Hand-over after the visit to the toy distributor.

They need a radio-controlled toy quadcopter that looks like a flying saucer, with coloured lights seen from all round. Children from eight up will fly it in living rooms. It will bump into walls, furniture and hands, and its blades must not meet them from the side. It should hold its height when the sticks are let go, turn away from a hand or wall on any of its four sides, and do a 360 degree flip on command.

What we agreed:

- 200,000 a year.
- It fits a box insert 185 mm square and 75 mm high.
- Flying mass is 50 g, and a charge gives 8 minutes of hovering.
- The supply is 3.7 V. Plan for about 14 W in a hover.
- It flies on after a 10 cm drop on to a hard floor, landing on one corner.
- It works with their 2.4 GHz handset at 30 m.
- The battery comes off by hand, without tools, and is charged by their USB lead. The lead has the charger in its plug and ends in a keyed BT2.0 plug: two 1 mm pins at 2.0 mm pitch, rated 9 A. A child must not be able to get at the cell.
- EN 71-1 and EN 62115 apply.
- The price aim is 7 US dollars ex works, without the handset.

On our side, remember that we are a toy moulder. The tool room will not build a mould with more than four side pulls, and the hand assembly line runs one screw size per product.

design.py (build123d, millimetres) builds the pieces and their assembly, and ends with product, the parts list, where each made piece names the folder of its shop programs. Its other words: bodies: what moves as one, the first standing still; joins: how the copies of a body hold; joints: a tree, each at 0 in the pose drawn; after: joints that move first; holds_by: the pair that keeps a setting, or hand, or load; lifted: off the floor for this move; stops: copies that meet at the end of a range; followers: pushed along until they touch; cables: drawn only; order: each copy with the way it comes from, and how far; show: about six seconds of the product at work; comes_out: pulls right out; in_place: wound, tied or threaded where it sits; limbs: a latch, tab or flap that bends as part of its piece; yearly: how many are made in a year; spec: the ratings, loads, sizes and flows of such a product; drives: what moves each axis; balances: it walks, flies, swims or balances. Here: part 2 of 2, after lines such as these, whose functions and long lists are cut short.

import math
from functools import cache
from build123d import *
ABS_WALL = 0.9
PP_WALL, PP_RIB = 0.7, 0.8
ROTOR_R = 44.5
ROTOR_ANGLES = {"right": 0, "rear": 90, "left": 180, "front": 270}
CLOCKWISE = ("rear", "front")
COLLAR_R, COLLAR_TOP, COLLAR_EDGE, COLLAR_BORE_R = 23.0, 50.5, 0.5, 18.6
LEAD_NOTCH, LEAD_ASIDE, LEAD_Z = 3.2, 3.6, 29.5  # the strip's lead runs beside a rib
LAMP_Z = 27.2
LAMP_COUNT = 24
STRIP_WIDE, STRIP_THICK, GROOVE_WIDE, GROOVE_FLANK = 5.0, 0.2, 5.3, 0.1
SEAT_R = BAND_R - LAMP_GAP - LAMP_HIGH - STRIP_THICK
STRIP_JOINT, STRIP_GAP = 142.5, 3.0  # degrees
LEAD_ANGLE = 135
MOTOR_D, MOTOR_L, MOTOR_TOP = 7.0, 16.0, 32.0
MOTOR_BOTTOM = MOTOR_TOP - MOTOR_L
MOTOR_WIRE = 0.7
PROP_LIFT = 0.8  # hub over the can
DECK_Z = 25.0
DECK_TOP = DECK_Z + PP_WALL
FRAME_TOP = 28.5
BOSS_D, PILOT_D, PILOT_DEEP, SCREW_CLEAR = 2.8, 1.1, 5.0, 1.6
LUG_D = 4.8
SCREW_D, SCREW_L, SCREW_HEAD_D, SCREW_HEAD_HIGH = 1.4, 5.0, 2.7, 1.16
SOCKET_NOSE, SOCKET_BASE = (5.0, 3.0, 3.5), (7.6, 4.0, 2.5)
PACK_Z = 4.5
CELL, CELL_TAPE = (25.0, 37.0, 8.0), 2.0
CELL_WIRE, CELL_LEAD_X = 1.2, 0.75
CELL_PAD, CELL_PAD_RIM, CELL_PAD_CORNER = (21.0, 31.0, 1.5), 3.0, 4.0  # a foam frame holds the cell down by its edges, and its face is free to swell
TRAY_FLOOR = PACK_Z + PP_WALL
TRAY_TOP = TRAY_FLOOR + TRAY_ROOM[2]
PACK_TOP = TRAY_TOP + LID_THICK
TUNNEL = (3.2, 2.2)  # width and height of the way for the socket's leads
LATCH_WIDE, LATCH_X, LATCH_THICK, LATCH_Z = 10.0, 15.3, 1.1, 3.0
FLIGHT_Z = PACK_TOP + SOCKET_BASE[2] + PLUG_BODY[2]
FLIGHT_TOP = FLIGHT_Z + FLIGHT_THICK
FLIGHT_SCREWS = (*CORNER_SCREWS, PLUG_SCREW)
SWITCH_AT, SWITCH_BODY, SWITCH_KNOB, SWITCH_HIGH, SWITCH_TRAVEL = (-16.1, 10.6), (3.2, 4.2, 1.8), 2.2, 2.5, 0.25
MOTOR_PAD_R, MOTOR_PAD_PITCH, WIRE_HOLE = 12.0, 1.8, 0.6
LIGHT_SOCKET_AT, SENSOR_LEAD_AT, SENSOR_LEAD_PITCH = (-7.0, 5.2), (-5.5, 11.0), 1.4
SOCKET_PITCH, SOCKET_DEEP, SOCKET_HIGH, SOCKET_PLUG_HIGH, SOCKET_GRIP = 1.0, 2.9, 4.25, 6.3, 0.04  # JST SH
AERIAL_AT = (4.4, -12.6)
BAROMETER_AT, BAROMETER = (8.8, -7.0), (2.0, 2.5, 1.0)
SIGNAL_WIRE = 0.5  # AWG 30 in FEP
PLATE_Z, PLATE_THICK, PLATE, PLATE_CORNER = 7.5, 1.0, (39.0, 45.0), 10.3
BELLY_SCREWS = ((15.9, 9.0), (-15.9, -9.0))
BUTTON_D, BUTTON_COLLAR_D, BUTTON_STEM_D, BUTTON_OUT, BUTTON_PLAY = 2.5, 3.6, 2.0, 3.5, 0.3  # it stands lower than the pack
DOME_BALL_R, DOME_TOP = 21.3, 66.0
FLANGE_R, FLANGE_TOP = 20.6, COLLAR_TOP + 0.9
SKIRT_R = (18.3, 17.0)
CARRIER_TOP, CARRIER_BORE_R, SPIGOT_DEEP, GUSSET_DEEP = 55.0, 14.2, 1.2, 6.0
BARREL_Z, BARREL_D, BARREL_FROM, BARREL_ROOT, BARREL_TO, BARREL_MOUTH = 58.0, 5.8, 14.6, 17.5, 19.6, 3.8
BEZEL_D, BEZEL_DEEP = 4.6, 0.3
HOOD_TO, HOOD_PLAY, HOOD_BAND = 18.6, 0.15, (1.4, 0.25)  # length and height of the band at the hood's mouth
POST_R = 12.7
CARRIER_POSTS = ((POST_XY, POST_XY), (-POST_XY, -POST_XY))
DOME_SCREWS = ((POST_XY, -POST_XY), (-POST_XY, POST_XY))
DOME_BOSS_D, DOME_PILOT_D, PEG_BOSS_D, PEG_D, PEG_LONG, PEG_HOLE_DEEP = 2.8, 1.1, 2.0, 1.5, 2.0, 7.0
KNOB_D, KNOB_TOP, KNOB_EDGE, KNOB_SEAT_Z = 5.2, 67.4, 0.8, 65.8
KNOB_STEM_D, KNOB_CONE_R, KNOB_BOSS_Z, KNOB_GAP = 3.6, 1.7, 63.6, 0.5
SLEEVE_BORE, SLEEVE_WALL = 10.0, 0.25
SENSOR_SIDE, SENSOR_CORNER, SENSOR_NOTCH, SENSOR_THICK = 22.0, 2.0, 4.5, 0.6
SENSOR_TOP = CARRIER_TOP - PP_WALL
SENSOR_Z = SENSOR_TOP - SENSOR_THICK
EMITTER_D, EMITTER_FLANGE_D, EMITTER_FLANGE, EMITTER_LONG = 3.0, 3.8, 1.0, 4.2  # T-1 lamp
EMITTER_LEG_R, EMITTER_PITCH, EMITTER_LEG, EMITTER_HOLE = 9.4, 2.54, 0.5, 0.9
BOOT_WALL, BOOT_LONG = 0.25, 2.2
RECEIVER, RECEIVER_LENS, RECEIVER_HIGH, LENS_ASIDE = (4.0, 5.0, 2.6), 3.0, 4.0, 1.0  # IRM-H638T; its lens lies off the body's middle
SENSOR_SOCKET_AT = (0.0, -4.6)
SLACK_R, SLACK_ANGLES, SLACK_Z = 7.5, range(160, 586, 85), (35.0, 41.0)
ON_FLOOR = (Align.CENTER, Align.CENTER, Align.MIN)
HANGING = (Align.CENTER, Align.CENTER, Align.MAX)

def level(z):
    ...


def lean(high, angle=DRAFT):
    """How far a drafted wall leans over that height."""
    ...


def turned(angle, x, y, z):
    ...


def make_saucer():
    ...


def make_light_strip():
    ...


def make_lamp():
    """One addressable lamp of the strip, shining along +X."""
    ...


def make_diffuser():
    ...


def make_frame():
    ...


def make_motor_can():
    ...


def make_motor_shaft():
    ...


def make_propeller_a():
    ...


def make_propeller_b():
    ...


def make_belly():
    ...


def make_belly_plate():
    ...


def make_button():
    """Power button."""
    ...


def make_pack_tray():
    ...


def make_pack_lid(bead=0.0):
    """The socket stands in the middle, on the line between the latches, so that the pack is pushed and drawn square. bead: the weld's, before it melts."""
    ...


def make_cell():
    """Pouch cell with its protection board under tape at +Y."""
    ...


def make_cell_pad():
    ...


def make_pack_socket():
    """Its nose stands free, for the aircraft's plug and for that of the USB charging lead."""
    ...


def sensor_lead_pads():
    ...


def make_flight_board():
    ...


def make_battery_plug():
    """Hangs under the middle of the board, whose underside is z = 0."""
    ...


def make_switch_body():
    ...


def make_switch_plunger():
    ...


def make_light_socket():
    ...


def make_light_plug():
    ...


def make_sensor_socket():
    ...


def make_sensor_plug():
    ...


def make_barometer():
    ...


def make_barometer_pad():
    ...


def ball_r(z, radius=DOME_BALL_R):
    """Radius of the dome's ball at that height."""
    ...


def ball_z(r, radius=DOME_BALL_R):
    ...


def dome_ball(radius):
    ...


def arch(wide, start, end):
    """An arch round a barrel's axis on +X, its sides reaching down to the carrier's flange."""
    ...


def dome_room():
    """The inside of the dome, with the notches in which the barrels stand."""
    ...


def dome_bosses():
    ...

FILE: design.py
def knob_boss():
    """The boss in which the knob is cemented, with four ribs that centre the sleeve."""
    with BuildPart() as boss:
        with BuildSketch(level(KNOB_BOSS_Z)):
            Circle(KNOB_STEM_D / 2 + ABS_WALL + 0.05)
            with PolarLocations(0, 2, 45, 180):
                Rectangle(SLEEVE_BORE - 0.2, ABS_WALL)
        extrude(amount=DOME_TOP - KNOB_BOSS_Z)
        add(dome_ball(DOME_BALL_R - ABS_WALL / 2), mode=Mode.INTERSECT)
    return boss.part


@cache
def make_dome():
    hood = BARREL_D + 2 * (HOOD_PLAY + ABS_WALL)
    with BuildPart() as dome:
        add(dome_ball(DOME_BALL_R))
        with PolarLocations(0, 4):
            add(arch(hood, BARREL_FROM - 5, HOOD_TO))
            add(arch(hood + 2 * HOOD_BAND[1], HOOD_TO - HOOD_BAND[0], HOOD_TO))
        add(dome_room(), mode=Mode.SUBTRACT)
        add(dome_bosses())
        add(knob_boss())
        with Locations((0, 0, KNOB_SEAT_Z)):
            Cylinder(KNOB_D / 2 + 0.1, ABS_WALL, align=ON_FLOOR, mode=Mode.SUBTRACT)
            Cylinder(KNOB_STEM_D / 2 + 0.03, KNOB_SEAT_Z - KNOB_BOSS_Z, align=HANGING, mode=Mode.SUBTRACT)
    return dome.part


@cache
def make_knob():
    """Light guide of the receiver; its dye passes infrared. The polished 90 degree hollow in its top reflects level echoes from all sides down the stem.
    Its head sits on the dome, which takes a knock on the ceiling, and the stem ends clear of the lens."""
    foot = SENSOR_TOP + RECEIVER_HIGH + KNOB_GAP
    with BuildPart() as knob:
        with BuildSketch(Plane.XZ) as section:
            Polygon((0, foot), (KNOB_STEM_D / 2 - 0.1, foot), (KNOB_STEM_D / 2, KNOB_BOSS_Z), (KNOB_STEM_D / 2, KNOB_SEAT_Z), (KNOB_D / 2, KNOB_SEAT_Z), (KNOB_D / 2, KNOB_TOP), (KNOB_CONE_R, KNOB_TOP),
                    (0, KNOB_TOP - KNOB_CONE_R), align=None)
            fillet(section.vertices().group_by(Axis.X)[-1].sort_by(Axis.Y)[-1], KNOB_EDGE)
        revolve(axis=Axis.Z)
    return knob.part


def barrel():
    """One emitter barrel on +X, with the tongue that closes the dome's notch under it."""
    with BuildPart() as one:
        with BuildSketch(Plane.XZ):
            Polygon((BARREL_FROM, CARRIER_TOP - 0.2), (SKIRT_R[1] - 0.4, CARRIER_TOP - 0.2), (SKIRT_R[0] - 0.4, FLANGE_TOP), (ball_r(FLANGE_TOP) - 0.3, FLANGE_TOP),
                    (ball_r(CARRIER_TOP) - 0.3, CARRIER_TOP), (BARREL_ROOT, CARRIER_TOP + 0.8), (BARREL_ROOT, DOME_TOP), (BARREL_FROM + lean(DOME_TOP - CARRIER_TOP), DOME_TOP), align=None)
        extrude(amount=BARREL_D, both=True)
        add(arch(BARREL_D, BARREL_FROM, FLANGE_R), mode=Mode.INTERSECT)
        with BuildSketch(Plane.YZ.offset(BARREL_ROOT)):
            with Locations((0, BARREL_Z)):
                Circle(BARREL_D / 2 - 0.05)
        extrude(amount=BARREL_TO - BARREL_ROOT)
        add(barrel_bore(), mode=Mode.SUBTRACT)
    return one.part


def barrel_bore():
    with BuildPart() as bore:
        with BuildSketch(level(BARREL_Z)):
            Polygon((BARREL_FROM, 0), (BARREL_TO, 0), (BARREL_TO, BEZEL_D / 2), (BARREL_TO - BEZEL_DEEP, BEZEL_D / 2 - 0.05), (BARREL_TO - BEZEL_DEEP, BARREL_MOUTH / 2), (BARREL_TO - 1, EMITTER_D / 2 - 0.02), (BARREL_FROM, EMITTER_D / 2 - 0.02), align=None)
        revolve(axis=Axis((0, 0, BARREL_Z), (1, 0, 0)))
    return bore.part


@cache
def make_carrier():
    """Its flange holds the saucer down by a ring 2 mm wide."""
    spigot, spigot_r = COLLAR_TOP - SPIGOT_DEEP, COLLAR_BORE_R - 0.1
    skirt_foot, skirt_top = (SKIRT_R[0] - PP_WALL - 0.05, FLANGE_TOP - 0.3), (SKIRT_R[1] - PP_WALL + 0.2, SENSOR_TOP)
    with BuildPart() as carrier:
        with BuildSketch(Plane.XZ):
            Polygon((CARRIER_BORE_R, CARRIER_TOP), (CARRIER_BORE_R, SENSOR_TOP), skirt_top, skirt_foot, (spigot_r - PP_WALL, spigot), (spigot_r - 0.25, spigot), (spigot_r, COLLAR_TOP),
                    (FLANGE_R, COLLAR_TOP), (FLANGE_R, FLANGE_TOP - 0.3), (FLANGE_R - 0.3, FLANGE_TOP), (SKIRT_R[0], FLANGE_TOP), (SKIRT_R[1], CARRIER_TOP), align=None)
        revolve(axis=Axis.Z)
        with BuildSketch(level(SENSOR_TOP)):
            with Locations(*CARRIER_POSTS, *DOME_SCREWS):
                Circle(LUG_D / 2)
        extrude(amount=CARRIER_TOP - SENSOR_TOP)
        with PolarLocations(0, 4):
            add(barrel())
        # Posts that reach through the hub to the frame, and gussets that take their pull to the flange
        for x, y in CARRIER_POSTS:
            with BuildSketch(Plane((0, 0, 0), x_dir=(x, y, 0), z_dir=(y, -x, 0))):
                Polygon((POST_R, SENSOR_TOP - GUSSET_DEEP), (skirt_foot[0] + 0.3, COLLAR_TOP), (skirt_top[0] + 0.2, SENSOR_TOP), (POST_R, SENSOR_TOP), align=None)
            extrude(amount=PP_WALL / 2, both=True)
        with Locations(*[(x, y, DECK_TOP) for x, y in CARRIER_POSTS]):
            Cone(BOSS_D / 2, BOSS_D / 2 + lean(SENSOR_TOP - DECK_TOP), SENSOR_TOP - DECK_TOP, align=ON_FLOOR)
            Cone(PILOT_D / 2 + 0.03, PILOT_D / 2 - 0.03, PILOT_DEEP, align=ON_FLOOR, mode=Mode.SUBTRACT)
        with Locations(*[(x, y, CARRIER_TOP) for x, y in CARRIER_POSTS]):
            Cone(PEG_D / 2 - 0.1, PEG_D / 2 + 0.03, PEG_HOLE_DEEP, align=HANGING, mode=Mode.SUBTRACT)
        with Locations(*[(x, y, CARRIER_TOP) for x, y in DOME_SCREWS]):
            Cylinder(SCREW_CLEAR / 2, CARRIER_TOP - SENSOR_TOP, align=HANGING, mode=Mode.SUBTRACT)
    return carrier.part


def make_emitter():
    """T-1 infrared lamp in the barrel on +X, its legs formed down through the sensor board."""
    with BuildPart() as lamp:
        with BuildSketch(Plane.YZ.offset(BARREL_FROM)):
            with Locations((0, BARREL_Z)):
                Circle(EMITTER_D / 2)
        extrude(amount=EMITTER_LONG)
        fillet(lamp.edges().sort_by(Axis.X)[-1], EMITTER_D / 2 - 0.1)
        with BuildSketch(Plane.YZ.offset(BARREL_FROM)):
            with Locations((0, BARREL_Z)):
                Circle(EMITTER_FLANGE_D / 2)
        extrude(amount=-EMITTER_FLANGE)
        with Locations((EMITTER_LEG_R, 0, BARREL_Z)), GridLocations(0, EMITTER_PITCH, 1, 2):
            Box(BARREL_FROM - 0.5 - EMITTER_LEG_R, EMITTER_LEG, EMITTER_LEG, align=(Align.MIN, Align.CENTER, Align.CENTER))
            with Locations((0, 0, EMITTER_LEG / 2)):
                Box(EMITTER_LEG, EMITTER_LEG, BARREL_Z - SENSOR_Z + 1, align=HANGING)
    return lamp.part


def make_emitter_boot():
    """Black heat-shrink over the emitter's back, pinched shut on its legs, so that no light gets into the dome."""
    with BuildPart() as boot:
        with BuildSketch(Plane.YZ.offset(BARREL_FROM)):
            with Locations((0, BARREL_Z)):
                Circle(EMITTER_FLANGE_D / 2 + BOOT_WALL)
        extrude(amount=-BOOT_LONG)
        fillet(boot.edges().sort_by(Axis.X)[0], 0.5)
        add(make_emitter(), mode=Mode.SUBTRACT)
    return boot.part


def make_receiver():
    """Its lens lies on the axis."""
    with BuildPart() as receiver:
        with Locations((0, -LENS_ASIDE, 0)):
            Box(*RECEIVER, align=ON_FLOOR)
        with Locations((0, 0, RECEIVER_HIGH - RECEIVER_LENS / 2)):
            Sphere(RECEIVER_LENS / 2 - 0.01)
    return receiver.part


def make_sleeve():
    """Opaque tube round the receiver, its pads and the knob's stem, from the board right up to the dome."""
    outside = SLEEVE_BORE / 2 + SLEEVE_WALL
    with BuildPart() as sleeve:
        with BuildSketch():
            Circle(outside)
            Circle(SLEEVE_BORE / 2, mode=Mode.SUBTRACT)
        extrude(amount=ball_z(outside, DOME_BALL_R - ABS_WALL) - SENSOR_TOP)
    return sleeve.part


def emitter_pads(angle):
    """Cathode and anode hole of the emitter in that barrel."""
    return [turned(angle, EMITTER_LEG_R, side * EMITTER_PITCH / 2, 0)[:2] for side in (-1, 1)]


def sensor_outline():
    with BuildSketch() as outline:
        RectangleRounded(SENSOR_SIDE, SENSOR_SIDE, SENSOR_CORNER)
        with PolarLocations(0, 2), Locations((SENSOR_NOTCH, SENSOR_NOTCH)):  # clear of the carrier's posts
            RectangleRounded(SENSOR_SIDE, SENSOR_SIDE, SENSOR_CORNER, align=Align.MIN, mode=Mode.SUBTRACT)
    return outline.sketch


@cache
def make_sensor_board():
    with BuildPart() as board:
        extrude(sensor_outline(), amount=SENSOR_THICK)
        with Locations(*DOME_SCREWS):
            Hole(SCREW_CLEAR / 2)
        with Locations(*[pad for angle in ROTOR_ANGLES.values() for pad in emitter_pads(angle)]):
            Hole(EMITTER_HOLE / 2)
    return board.part


def make_screw():
    with BuildPart() as screw:
        with BuildSketch(Plane.XZ):
            Polygon((0, -SCREW_L), (0.15, -SCREW_L), (SCREW_D / 2, 0.8 * SCREW_D - SCREW_L), (SCREW_D / 2, 0), (SCREW_HEAD_D / 2, 0), (SCREW_HEAD_D / 2, 0.65), (0.95, SCREW_HEAD_HIGH), (0, SCREW_HEAD_HIGH), align=None)
        revolve(axis=Axis.Z)
        with Locations((0, 0, SCREW_HEAD_HIGH)), PolarLocations(0, 2, 0, 180):
            Box(1.5, 0.35, 0.7, align=HANGING, mode=Mode.SUBTRACT)  # cross recess
    return screw.part


# ---------------------------------------------------------------- wiring

UP, DOWN = (0, 0, 1), (0, 0, -1)
MOTOR_LEADS = {"right": ("white", "black"), "rear": ("red", "blue"), "left": ("white", "black"), "front": ("red", "blue")}
PLUG_TOP = FLIGHT_TOP + SOCKET_PLUG_HIGH


def cable(d, colour, points, body="airframe"):
    return {"d": d, "finish": f"{colour} plastic", "through": [[body, list(at), list(way)] for at, way in points]}


def motor_lead(angle, side, colour):
    """From the brush cap, round under the can, up the leg's channel and along the arm to its pad."""
    y, bend, run_z = side * 0.5, 2.7, FRAME_TOP - 1
    rise = ROTOR_R - 2 * bend
    inward = (-1, 0, 0)
    way = [((ROTOR_R, y, MOTOR_BOTTOM + 0.4), DOWN), ((ROTOR_R, y, MOTOR_BOTTOM - 1), DOWN), ((ROTOR_R - bend, y, MOTOR_BOTTOM - 1 - bend), inward), ((rise, y, MOTOR_BOTTOM - 1), UP),
           ((rise, y, run_z - bend), UP), ((rise - bend, y, run_z), inward), ((MOTOR_PAD_R + bend, side * 0.7, run_z), inward), ((MOTOR_PAD_R, side * 0.8, run_z - bend), DOWN),
           ((MOTOR_PAD_R, side * MOTOR_PAD_PITCH / 2, FLIGHT_TOP), DOWN)]
    return cable(MOTOR_WIRE, colour, [(turned(angle, *at), turned(angle, *to)) for at, to in way])


def light_lead(k, colour):
    """From the strip's first pads through the rim, beside a rib between two ducts and through the hub to its plug."""
    pad_r, pad_z, y, bend = SEAT_R + STRIP_THICK + SIGNAL_WIRE / 2, LAMP_Z + 1.2 * k, LEAD_ASIDE + 0.8 * k, 2.3
    inward = turned(LEAD_ANGLE, -1, 0, 0)
    start, plug_x = STRIP_JOINT + STRIP_GAP / 2, LIGHT_SOCKET_AT[0] - k * SOCKET_PITCH
    way = [(turned(start, pad_r, 0, pad_z), turned(start, 0, -1, 0)), (turned(start, pad_r - bend, -bend, pad_z), turned(start, -1, 0, 0)),
           (turned(LEAD_ANGLE, 50, y, LEAD_Z), inward), (turned(LEAD_ANGLE, 20, y, LEAD_Z), inward),
           ((plug_x - bend, LIGHT_SOCKET_AT[1] + 0.6 - 0.8 * k, PLUG_TOP + bend), (1, -0.4, 0)), ((plug_x, LIGHT_SOCKET_AT[1], PLUG_TOP), DOWN)]
    return cable(SIGNAL_WIRE, colour, way)


def sensor_lead(k, colour):
    """Soldered to the flight board, and long enough to reach 40 mm out of the collar, where it is plugged into the lifted head; then it coils in the hub."""
    pad = (*sensor_lead_pads()[k], FLIGHT_TOP)
    plug = (SENSOR_SOCKET_AT[0] + (1.5 - k) * SOCKET_PITCH, SENSOR_SOCKET_AT[1], SENSOR_Z - SOCKET_PLUG_HIGH)
    rise = (SLACK_Z[1] - SLACK_Z[0]) / (len(SLACK_ANGLES) - 1)
    slack = [(turned(angle, SLACK_R + (1.5 - k) * SOCKET_PITCH, 0, SLACK_Z[0] + n * rise), turned(angle, 0, 1, 0.15)) for n, angle in enumerate(SLACK_ANGLES)]
    return cable(SIGNAL_WIRE, colour, [(pad, UP), *slack, (plug, UP)])


def cell_lead(side, colour):
    """From the protection board up into the lid's ridge, and along it to the socket."""
    x, y, z, bend = side * CELL_LEAD_X, (CELL[1] - CELL_TAPE) / 2, TRAY_TOP + TUNNEL[1] - CELL_WIRE / 2 - 0.1, 3 * CELL_WIRE + 0.1
    forward = (0, -1, 0)
    return cable(CELL_WIRE, colour, [((x, y, z - bend), UP), ((x, y - bend, z), forward), ((x, SOCKET_BASE[1] / 2, z), forward)], "pack")


def aerial():
    """A quarter-wave wire that stands up in the hub."""
    return cable(SIGNAL_WIRE, "white", [((*AERIAL_AT, FLIGHT_TOP), UP), ((*AERIAL_AT, FLIGHT_TOP + 29), UP)])


# ---------------------------------------------------------------- product

# The lamps are alike, RGB and part of the strip; each is named for its colour in the rainbow chase, going right from the front
RAINBOW = ("Cyan", "Green", "Lime", "Yellow", "Yellow", "Lime", "Yellow", "Red", "Red", "Magenta", "Violet", "Blue")
LAMP_SHADES = {"Cyan": "#00e8f0", "Green": "#00f060", "Lime": "#b0f800", "Yellow": "#f8f000", "Red": "#ff1060", "Magenta": "#f810e0", "Violet": "#7020ff", "Blue": "#0090ff"}
LAMP_ANGLES = {colour: [ROTOR_ANGLES["front"] + k * 360 / LAMP_COUNT for k in range(LAMP_COUNT) if RAINBOW[k % len(RAINBOW)] == colour] for colour in LAMP_SHADES}
LAMPS = {f"{colour} lamp-{k + 1}": angle for colour, angles in LAMP_ANGLES.items() for k, angle in enumerate(angles)}

# Each rotor: its motor's number and its propeller. A turns clockwise from above, B anticlockwise.
ROTORS = {"right": (1, "Propeller B-1"), "rear": (2, "Propeller A-1"), "left": (3, "Propeller B-2"), "front": (4, "Propeller A-2")}
EMITTERS = [f"Infrared emitter-{k}" for k in (1, 2, 3, 4)]
BOOTS = [f"Emitter boot-{k}" for k in (1, 2, 3, 4)]
PACK = ["Pack tray-1", "Pack lid-1", "Cell-1", "Cell pad-1", "Pack socket-1"]

MOTOR = "coreless motor 7 x 16, shaft 0.8, 3.7 V, 55000 rpm, 1.9 A"
EMITTER = "infrared LED 3 mm, 940 nm, 1.3 V 50 mA, with formed legs and a black heat-shrink boot"
STRIP = "flexible LED strip 5 mm, 24 addressable RGB lamps, 3.7 V 0.8 W"
SWITCH = "tactile switch 4.2 x 3.2 x 2.5, surface mount, 1.6 N"


def screws(*numbers):
    return [f"Screw-{k}" for k in numbers]


def made(folder, material, finish, **more):
    return {"folder": folder, "material": material, "finish": finish, **more}


def bought(name, material, finish, grams, **more):
    return {"bought": name, "material": material, "finish": finish, "grams": grams, **more}


def spin(degrees):
    return {f"{name} rotor": degrees * (1 if "B" in prop else -1) for name, (_, prop) in ROTORS.items()}


if __name__ == "__main__":
    can, shaft, lamp, emitter, boot, screw = make_motor_can(), make_motor_shaft(), make_lamp(), make_emitter(), make_emitter_boot(), make_screw()
    rotor_at = {name: Rot(0, 0, angle) * Pos(ROTOR_R, 0, MOTOR_TOP) for name, angle in ROTOR_ANGLES.items()}
    on_shaft = Pos(0, 0, PROP_LIFT) * Rot(0, 0, 90)
    lamps_at = {colour: [Rot(0, 0, angle) * Pos(SEAT_R + STRIP_THICK, 0, LAMP_Z) for angle in angles] for colour, angles in LAMP_ANGLES.items()}
    screws_at = [Location((x, y, z), (180, 0, 0)) for places, z in ((FLIGHT_SCREWS, FLIGHT_Z), (DOME_SCREWS, SENSOR_Z), (CARRIER_POSTS, DECK_Z), (BELLY_SCREWS, PLATE_Z)) for x, y in places]
    assembly = Compound(children=[
        Location() * make_frame(),  # Frame-1
        Location() * make_saucer(),  # Saucer-1
        Location() * make_light_strip(),  # Light strip-1
        *[at * lamp for at in lamps_at["Cyan"]],  # Cyan lamp
        *[at * lamp for at in lamps_at["Green"]],  # Green lamp
        *[at * lamp for at in lamps_at["Lime"]],  # Lime lamp
        *[at * lamp for at in lamps_at["Yellow"]],  # Yellow lamp
        *[at * lamp for at in lamps_at["Red"]],  # Red lamp
        *[at * lamp for at in lamps_at["Magenta"]],  # Magenta lamp
        *[at * lamp for at in lamps_at["Violet"]],  # Violet lamp
        *[at * lamp for at in lamps_at["Blue"]],  # Blue lamp
        Location() * make_diffuser(),  # Diffuser-1
        *[at * can for at in rotor_at.values()],  # Motor can
        *[at * shaft for at in rotor_at.values()],  # Motor shaft
        *[rotor_at[name] * on_shaft * make_propeller_a() for name in CLOCKWISE],  # Propeller A
        *[rotor_at[name] * on_shaft * make_propeller_b() for name in ("right", "left")],  # Propeller B
        Location((0, 0, FLIGHT_Z)) * make_flight_board(),  # Flight board-1
        Location((0, 0, FLIGHT_Z)) * make_battery_plug(),  # Battery plug-1
        Location((*SWITCH_AT, FLIGHT_Z)) * make_switch_body(),  # Switch body-1
        Location((*SWITCH_AT, FLIGHT_Z)) * make_switch_plunger(),  # Switch plunger-1
        Location((*LIGHT_SOCKET_AT, FLIGHT_TOP)) * make_light_socket(),  # Light socket-1
        Location((*LIGHT_SOCKET_AT, FLIGHT_TOP)) * make_light_plug(),  # Light plug-1
        Location((*SENSOR_SOCKET_AT, SENSOR_Z), (0, 180, 0)) * make_sensor_socket(),  # Sensor socket-1
        Location((*SENSOR_SOCKET_AT, SENSOR_Z), (0, 180, 0)) * make_sensor_plug(),  # Sensor plug-1
        Location((*BAROMETER_AT, FLIGHT_TOP)) * make_barometer(),  # Barometer-1
        Location((*BAROMETER_AT, FLIGHT_TOP)) * make_barometer_pad(),  # Barometer pad-1
        Location() * make_carrier(),  # Sensor carrier-1
        *[Rot(0, 0, angle) * emitter for angle in ROTOR_ANGLES.values()],  # Infrared emitter
        *[Rot(0, 0, angle) * boot for angle in ROTOR_ANGLES.values()],  # Emitter boot
        Location((0, 0, SENSOR_Z)) * make_sensor_board(),  # Sensor board-1
        Location((0, 0, SENSOR_TOP)) * make_receiver(),  # Infrared receiver-1
        Location((0, 0, SENSOR_TOP)) * make_sleeve(),  # Receiver sleeve-1
        Location() * make_knob(),  # Knob-1
        Location() * make_dome(),  # Dome-1
        Location() * make_belly(),  # Belly-1
        Location() * make_belly_plate(),  # Belly plate-1
        Location((*SWITCH_AT, 0)) * make_button(),  # Power button-1
        Location() * make_pack_tray(),  # Pack tray-1
        Location((0, 0, TRAY_FLOOR)) * make_cell(),  # Cell-1
        Location((0, -CELL_TAPE / 2, TRAY_TOP - CELL_PAD[2])) * make_cell_pad(),  # Cell pad-1
        Location((0, 0, PACK_TOP)) * make_pack_socket(),  # Pack socket-1
        Location() * make_pack_lid(),  # Pack lid-1
        *[at * screw for at in screws_at],  # Screw
    ])

product = {
    "name": "LED saucer toy quadcopter",
    "yearly": 200000,
    "pieces": {
        "Frame": made("frame", "PP", "black plastic"),
        "Saucer": made("saucer", "foam", "#1c1c1e foam"),
        "Light strip": bought(STRIP, "polyimide and copper", "white plastic", 0.69, flexible=True),
        **{f"{colour} lamp": bought(STRIP, "epoxy", f"{shade} plastic", 0.02) for colour, shade in LAMP_SHADES.items()},
        "Diffuser": bought("milky diffuser film 10 mm x 0.1, adhesive along both edges", "PC", "frosted clear", 0.63, flexible=True),
        "Motor can": bought(MOTOR, "steel, nickel plated", "nickel", 2.58),
        "Motor shaft": bought(MOTOR, "stainless steel", "steel", 0.07),
        "Propeller A": made("propeller_a", "PP", "black plastic"),
        "Propeller B": made("propeller_b", "PP", "black plastic"),
        "Flight board": made("flight_board", "FR4", "green"),
        "Battery plug": bought("battery plug BT2.0 for a board, shrouded and keyed, 2 poles at 2.0 mm, 9 A", "PA6 with brass pins", "white plastic", 0.17),
        "Switch body": bought(SWITCH, "PA6", "steel", 0.05),
        "Switch plunger": bought(SWITCH, "acetal", "black plastic", 0.01),
        "Light socket": bought("JST SH socket BM03B, 3 poles, 1 A", "PA6", "ivory plastic", 0.07),
        "Light plug": bought("JST SH plug SHR-03V, 3 poles, 1 A", "PA6", "white plastic", 0.04),
        "Sensor socket": bought("JST SH socket BM04B, 4 poles, 1 A", "PA6", "ivory plastic", 0.08),
        "Sensor plug": bought("JST SH plug SHR-04V, 4 poles, 1 A", "PA6", "white plastic", 0.05),
        "Barometer": bought("pressure sensor BMP280, 3 V", "steel lid on laminate", "steel", 0.01),
        "Barometer pad": made("barometer_pad", "foam", "grey foam"),
        "Sensor carrier": made("carrier", "PP", "black plastic"),
        "Infrared emitter": bought(EMITTER, "epoxy", "#303048 plastic", 0.08),
        "Emitter boot": bought(EMITTER, "polyolefin", "black plastic", 0.01),
        "Sensor board": made("sensor_board", "FR4", "black"),
        "Infrared receiver": bought("infrared receiver IRM-H638T, 38 kHz, 3 V", "epoxy", "black plastic", 0.08),
        "Receiver sleeve": bought("opaque black PVC sleeving 10 x 0.25, cut to 10.1", "PVC", "black plastic", 0.11),
        # Knob and dome are of the transparent grade, MABS
        "Knob": made("knob", "ABS", "black translucent plastic"),
        "Dome": made("dome", "ABS", "smoked grey clear"),
        "Belly": made("belly", "foam", "#1c1c1e foam"),
        "Belly plate": made("belly_plate", "PP", "black plastic"),
        "Power button": made("button", "ABS", "black plastic"),
        "Pack tray": made("pack_tray", "PP", "black plastic"),
        "Cell": bought("lithium polymer pouch cell 802535, 3.7 V, 550 mAh, 20 C, with a protection board that has its own thermistor", "foil pouch, lithium polymer", "silver foil", 13.6),
        "Cell pad": made("cell_pad", "foam", "grey foam"),
        "Pack socket": bought("battery socket BT2.0, keyed, 2 poles at 2.0 mm, 9 A", "PA6 with brass contacts", "white plastic", 0.2),
        "Pack lid": made("pack_lid", "PP", "black plastic"),
        "Screw": {"bought": "TAPPING 1.4x5"},
    },
    "bodies": {
        "airframe": ["Frame-1"],
        **{f"{name} rotor": [f"Motor shaft-{k}", prop] for name, (k, prop) in ROTORS.items()},
        "button": ["Power button-1"],
        "plunger": ["Switch plunger-1"],
        "pack": PACK,
    },
    "joins": [
        *[[f"Motor can-{k}", "Frame-1", "press"] for k, _ in ROTORS.values()],  # on crush ribs
        *[[prop, f"Motor shaft-{k}", "press"] for k, prop in ROTORS.values()],
        ["Light strip-1", "Saucer-1", "glue"],
        *[[part, "Light strip-1", "solder"] for part in LAMPS],
        ["Diffuser-1", "Saucer-1", "glue"],
        ["Cell pad-1", "Cell-1", "glue"],
        ["Pack socket-1", "Pack lid-1", "snap"],
        ["Knob-1", "Dome-1", "glue"],
        ["Barometer pad-1", "Flight board-1", "glue"],
        *[[part, "Flight board-1", "solder"] for part in ("Battery plug-1", "Switch body-1", "Light socket-1", "Barometer-1")],
        # The plugs hold by their own friction locks and pull out by hand
        ["Light plug-1", "Light socket-1", "press"],
        ["Sensor plug-1", "Sensor socket-1", "press"],
        *[[part, "Sensor carrier-1", "press"] for part in EMITTERS],
        *[[part, "Sensor board-1", "solder"] for part in (*EMITTERS, "Infrared receiver-1", "Sensor socket-1")],
        ["Pack lid-1", "Pack tray-1", "weld"],  # ultrasonic, in a shear joint
    ],
    "joints": [
        *[{"name": f"{name} rotor", "type": "hinge", "on": "airframe", "moves": f"{name} rotor", "at": turned(angle, ROTOR_R, 0, MOTOR_TOP), "axis": UP} for name, angle in ROTOR_ANGLES.items()],
        {"name": "power button", "type": "slide", "on": "airframe", "moves": "button", "at": [*SWITCH_AT, PLATE_Z], "axis": UP, "range": [0, BUTTON_PLAY + SWITCH_TRAVEL], "holds_by": "hand"},
        {"name": "switch", "type": "slide", "on": "airframe", "moves": "plunger", "at": [*SWITCH_AT, FLIGHT_Z], "axis": UP, "range": [0, SWITCH_TRAVEL]},
        {"name": "pack", "type": "slide", "on": "airframe", "moves": "pack", "at": [0, 0, PACK_Z], "axis": DOWN, "range": [0, 12], "comes_out": True, "lifted": True,
         "after": {"right latch": 8, "left latch": 8}, "holds_by": ["Pack lid-1", "Belly plate-1"]},
    ],
    "followers": [{"joint": "switch", "between": ["Switch plunger-1", "Power button-1"], "toward": -1}],
    "stops": [{"joint": "pack", "at": 0, "between": ["Pack lid-1", "Belly plate-1"]}, {"joint": "power button", "at": 0, "between": ["Power button-1", "Belly plate-1"]}],
    "limbs": [
        {"name": f"{name} latch", "of": "Pack lid-1", "box": [[min(side * (LATCH_X - 0.6), side * 18), -LATCH_WIDE / 2 - 1, LATCH_Z - 1], [max(side * (LATCH_X - 0.6), side * 18), LATCH_WIDE / 2 + 1, TRAY_TOP - 0.3]],
         "at": [side * (LATCH_X + LATCH_THICK / 2), 0, TRAY_TOP], "axis": [0, side, 0], "range": [0, 8]} for name, side in (("right", 1), ("left", -1))
    ],
    # With the sag of a cell of 0.07 ohm, full throttle gives 36,500 rpm, 1.7 A a motor and 90 g of thrust when full (1.6 times the weight), and 80 g at half charge.
    # A hover takes 29,000 rpm and 1.15 A a motor. The peak is that of the controller's limit of 2.1 A; a motor that stays at it is blocked, and all four are stopped.
    "drives": [{"joint": f"{name} rotor", "by": [f"Motor can-{k}", f"Motor shaft-{k}"], "rated": 0.0011, "peak": 0.0012, "speed": 210000, "brake": False} for name, (k, _) in ROTORS.items()],
    "balances": True,  # it flies
    # Rails. VBAT: the cell (11 A), 3.7 V, 3.8 A in a hover and 8.7 A at most, through its protection board, the pack's socket and the plug J1 (9 A).
    #   The pack is charged off the aircraft, by a stock USB lead with the charger in its plug and a keyed BT2.0 end.
    #   VSW: VBAT behind Q5, 0.3 A; the button turns it on and the controller holds it, or lets go when the button is pressed again or its watchdog runs out.
    #   +3V0: the regulator U5 on VSW, 0.1 A, for controller, motion sensor, barometer, radio and sensor board.
    # Motors right, rear, left, front: VBAT and the 5 A MOSFETs Q1 to Q4 with flywheel diodes and the shunts R14 to R17, by two leads in each arm to M1 to M4.
    #   With VSW off their gates are pulled low. Handset and button stop the motors through the controller; there are no brakes or encoders.
    # Light strip: VSW, data and ground from J2 by the three-wire lead.
    # Emitters and receiver: the sensor board's controller, fed with +3V0, ground and I2C by the four-wire lead from J3 to the socket under that board.
    "cables": [
        *[motor_lead(angle, side, colour) for name, angle in ROTOR_ANGLES.items() for side, colour in zip((1, -1), MOTOR_LEADS[name])],
        *[light_lead(k, colour) for k, colour in zip((1, 0, -1), ("red", "green", "black"))],
        *[sensor_lead(k, colour) for k, colour in enumerate(("red", "black", "yellow", "blue"))],
        cell_lead(-1, "red"),
        cell_lead(1, "black"),
        aerial(),
    ],
    "order": [
        {"put": ["Frame-1"]},
        {"put": [f"Motor {part}-{k}" for k, _ in ROTORS.values() for part in ("can", "shaft")], "from": UP, "travel": 15},
        {"group": "flight controller", "steps": [
            {"put": ["Flight board-1"]},
            {"put": ["Light socket-1", "Barometer-1"], "from": UP, "travel": 10},
            {"put": ["Barometer pad-1"], "from": UP, "travel": 10},
            {"put": ["Switch body-1", "Switch plunger-1"], "from": DOWN, "travel": 10},
            {"put": ["Battery plug-1"], "from": DOWN, "travel": 10},
        ]},
        {"put": ["@flight controller"], "from": DOWN, "travel": 30},
        {"put": screws(1, 2, 3), "from": DOWN, "travel": 25},
        {"group": "lit saucer", "steps": [
            {"put": ["Saucer-1"]},
            {"put": ["Light strip-1"], "in_place": "wound"},
            *[{"put": [part], "from": turned(angle, 1, 0, 0), "travel": 3} for part, angle in LAMPS.items()],  # each lamp sinks into the groove as the strip is wound on
            {"put": ["Diffuser-1"], "in_place": "wound"},
        ]},
        {"put": ["@lit saucer"], "from": UP, "travel": 25},
        {"put": ["Light plug-1"], "from": UP, "travel": 35},
        {"group": "sensor head", "steps": [
            {"put": ["Sensor carrier-1"]},
            *[{"put": [part, boot], "path": [turned(angle, -5, 0, 0), turned(angle, -5, 0, 12)]} for part, boot, angle in zip(EMITTERS, BOOTS, ROTOR_ANGLES.values())],
            {"group": "receiver board", "steps": [
                {"put": ["Sensor board-1"]},
                {"put": ["Infrared receiver-1"], "from": UP, "travel": 10},
                {"put": ["Sensor socket-1"], "from": DOWN, "travel": 10},
            ]},
            {"put": ["@receiver board"], "from": DOWN, "travel": 40},
            {"put": ["Receiver sleeve-1"], "from": UP, "travel": 10},
            {"put": ["Dome-1"], "from": UP, "travel": 20},
            {"put": ["Knob-1"], "from": UP, "travel": 10},
            {"put": screws(4, 5), "from": DOWN, "travel": 35},
            {"put": ["Sensor plug-1"], "from": DOWN, "travel": 30},  # last, with the head held over the collar
        ]},
        {"put": ["@sensor head"], "from": UP, "travel": 30},
        {"put": screws(6, 7), "from": DOWN, "travel": 30},
        {"put": ["Belly-1"], "from": DOWN, "travel": 25},
        {"group": "belly cover", "steps": [{"put": ["Belly plate-1"]}, {"put": ["Power button-1"], "from": UP, "travel": 12}]},
        {"put": ["@belly cover"], "from": DOWN, "travel": 20},
        {"put": screws(8, 9), "from": DOWN, "travel": 15},
        {"put": [prop for _, prop in ROTORS.values()], "from": UP, "travel": 20},
        {"group": "battery pack", "steps": [
            {"put": ["Pack tray-1"]},
            {"put": ["Cell-1"], "from": UP, "travel": 12},
            {"put": ["Cell pad-1"], "from": UP, "travel": 5},
            {"group": "lid with socket", "steps": [{"put": ["Pack lid-1"]}, {"put": ["Pack socket-1"], "from": UP, "travel": 8}]},
            {"put": ["@lid with socket"], "from": UP, "travel": 15},
        ]},
        {"put": ["@battery pack"], "from": DOWN, "travel": 20},
    ],
    "show": [
        {"move": {"power button": BUTTON_PLAY + SWITCH_TRAVEL}, "seconds": 0.4},
        {"move": {"power button": 0}, "light": True, "seconds": 0.4},
        {"move": spin(720), "light": True, "seconds": 1.5},
        {"move": spin(4320), "light": True, "seconds": 3.7, "steady": True},
    ],
    "spec": {"grams": 50, "size": [165, 165, None], "volts": 3.7, "watts": 14, "run_hours": 0.135},
}
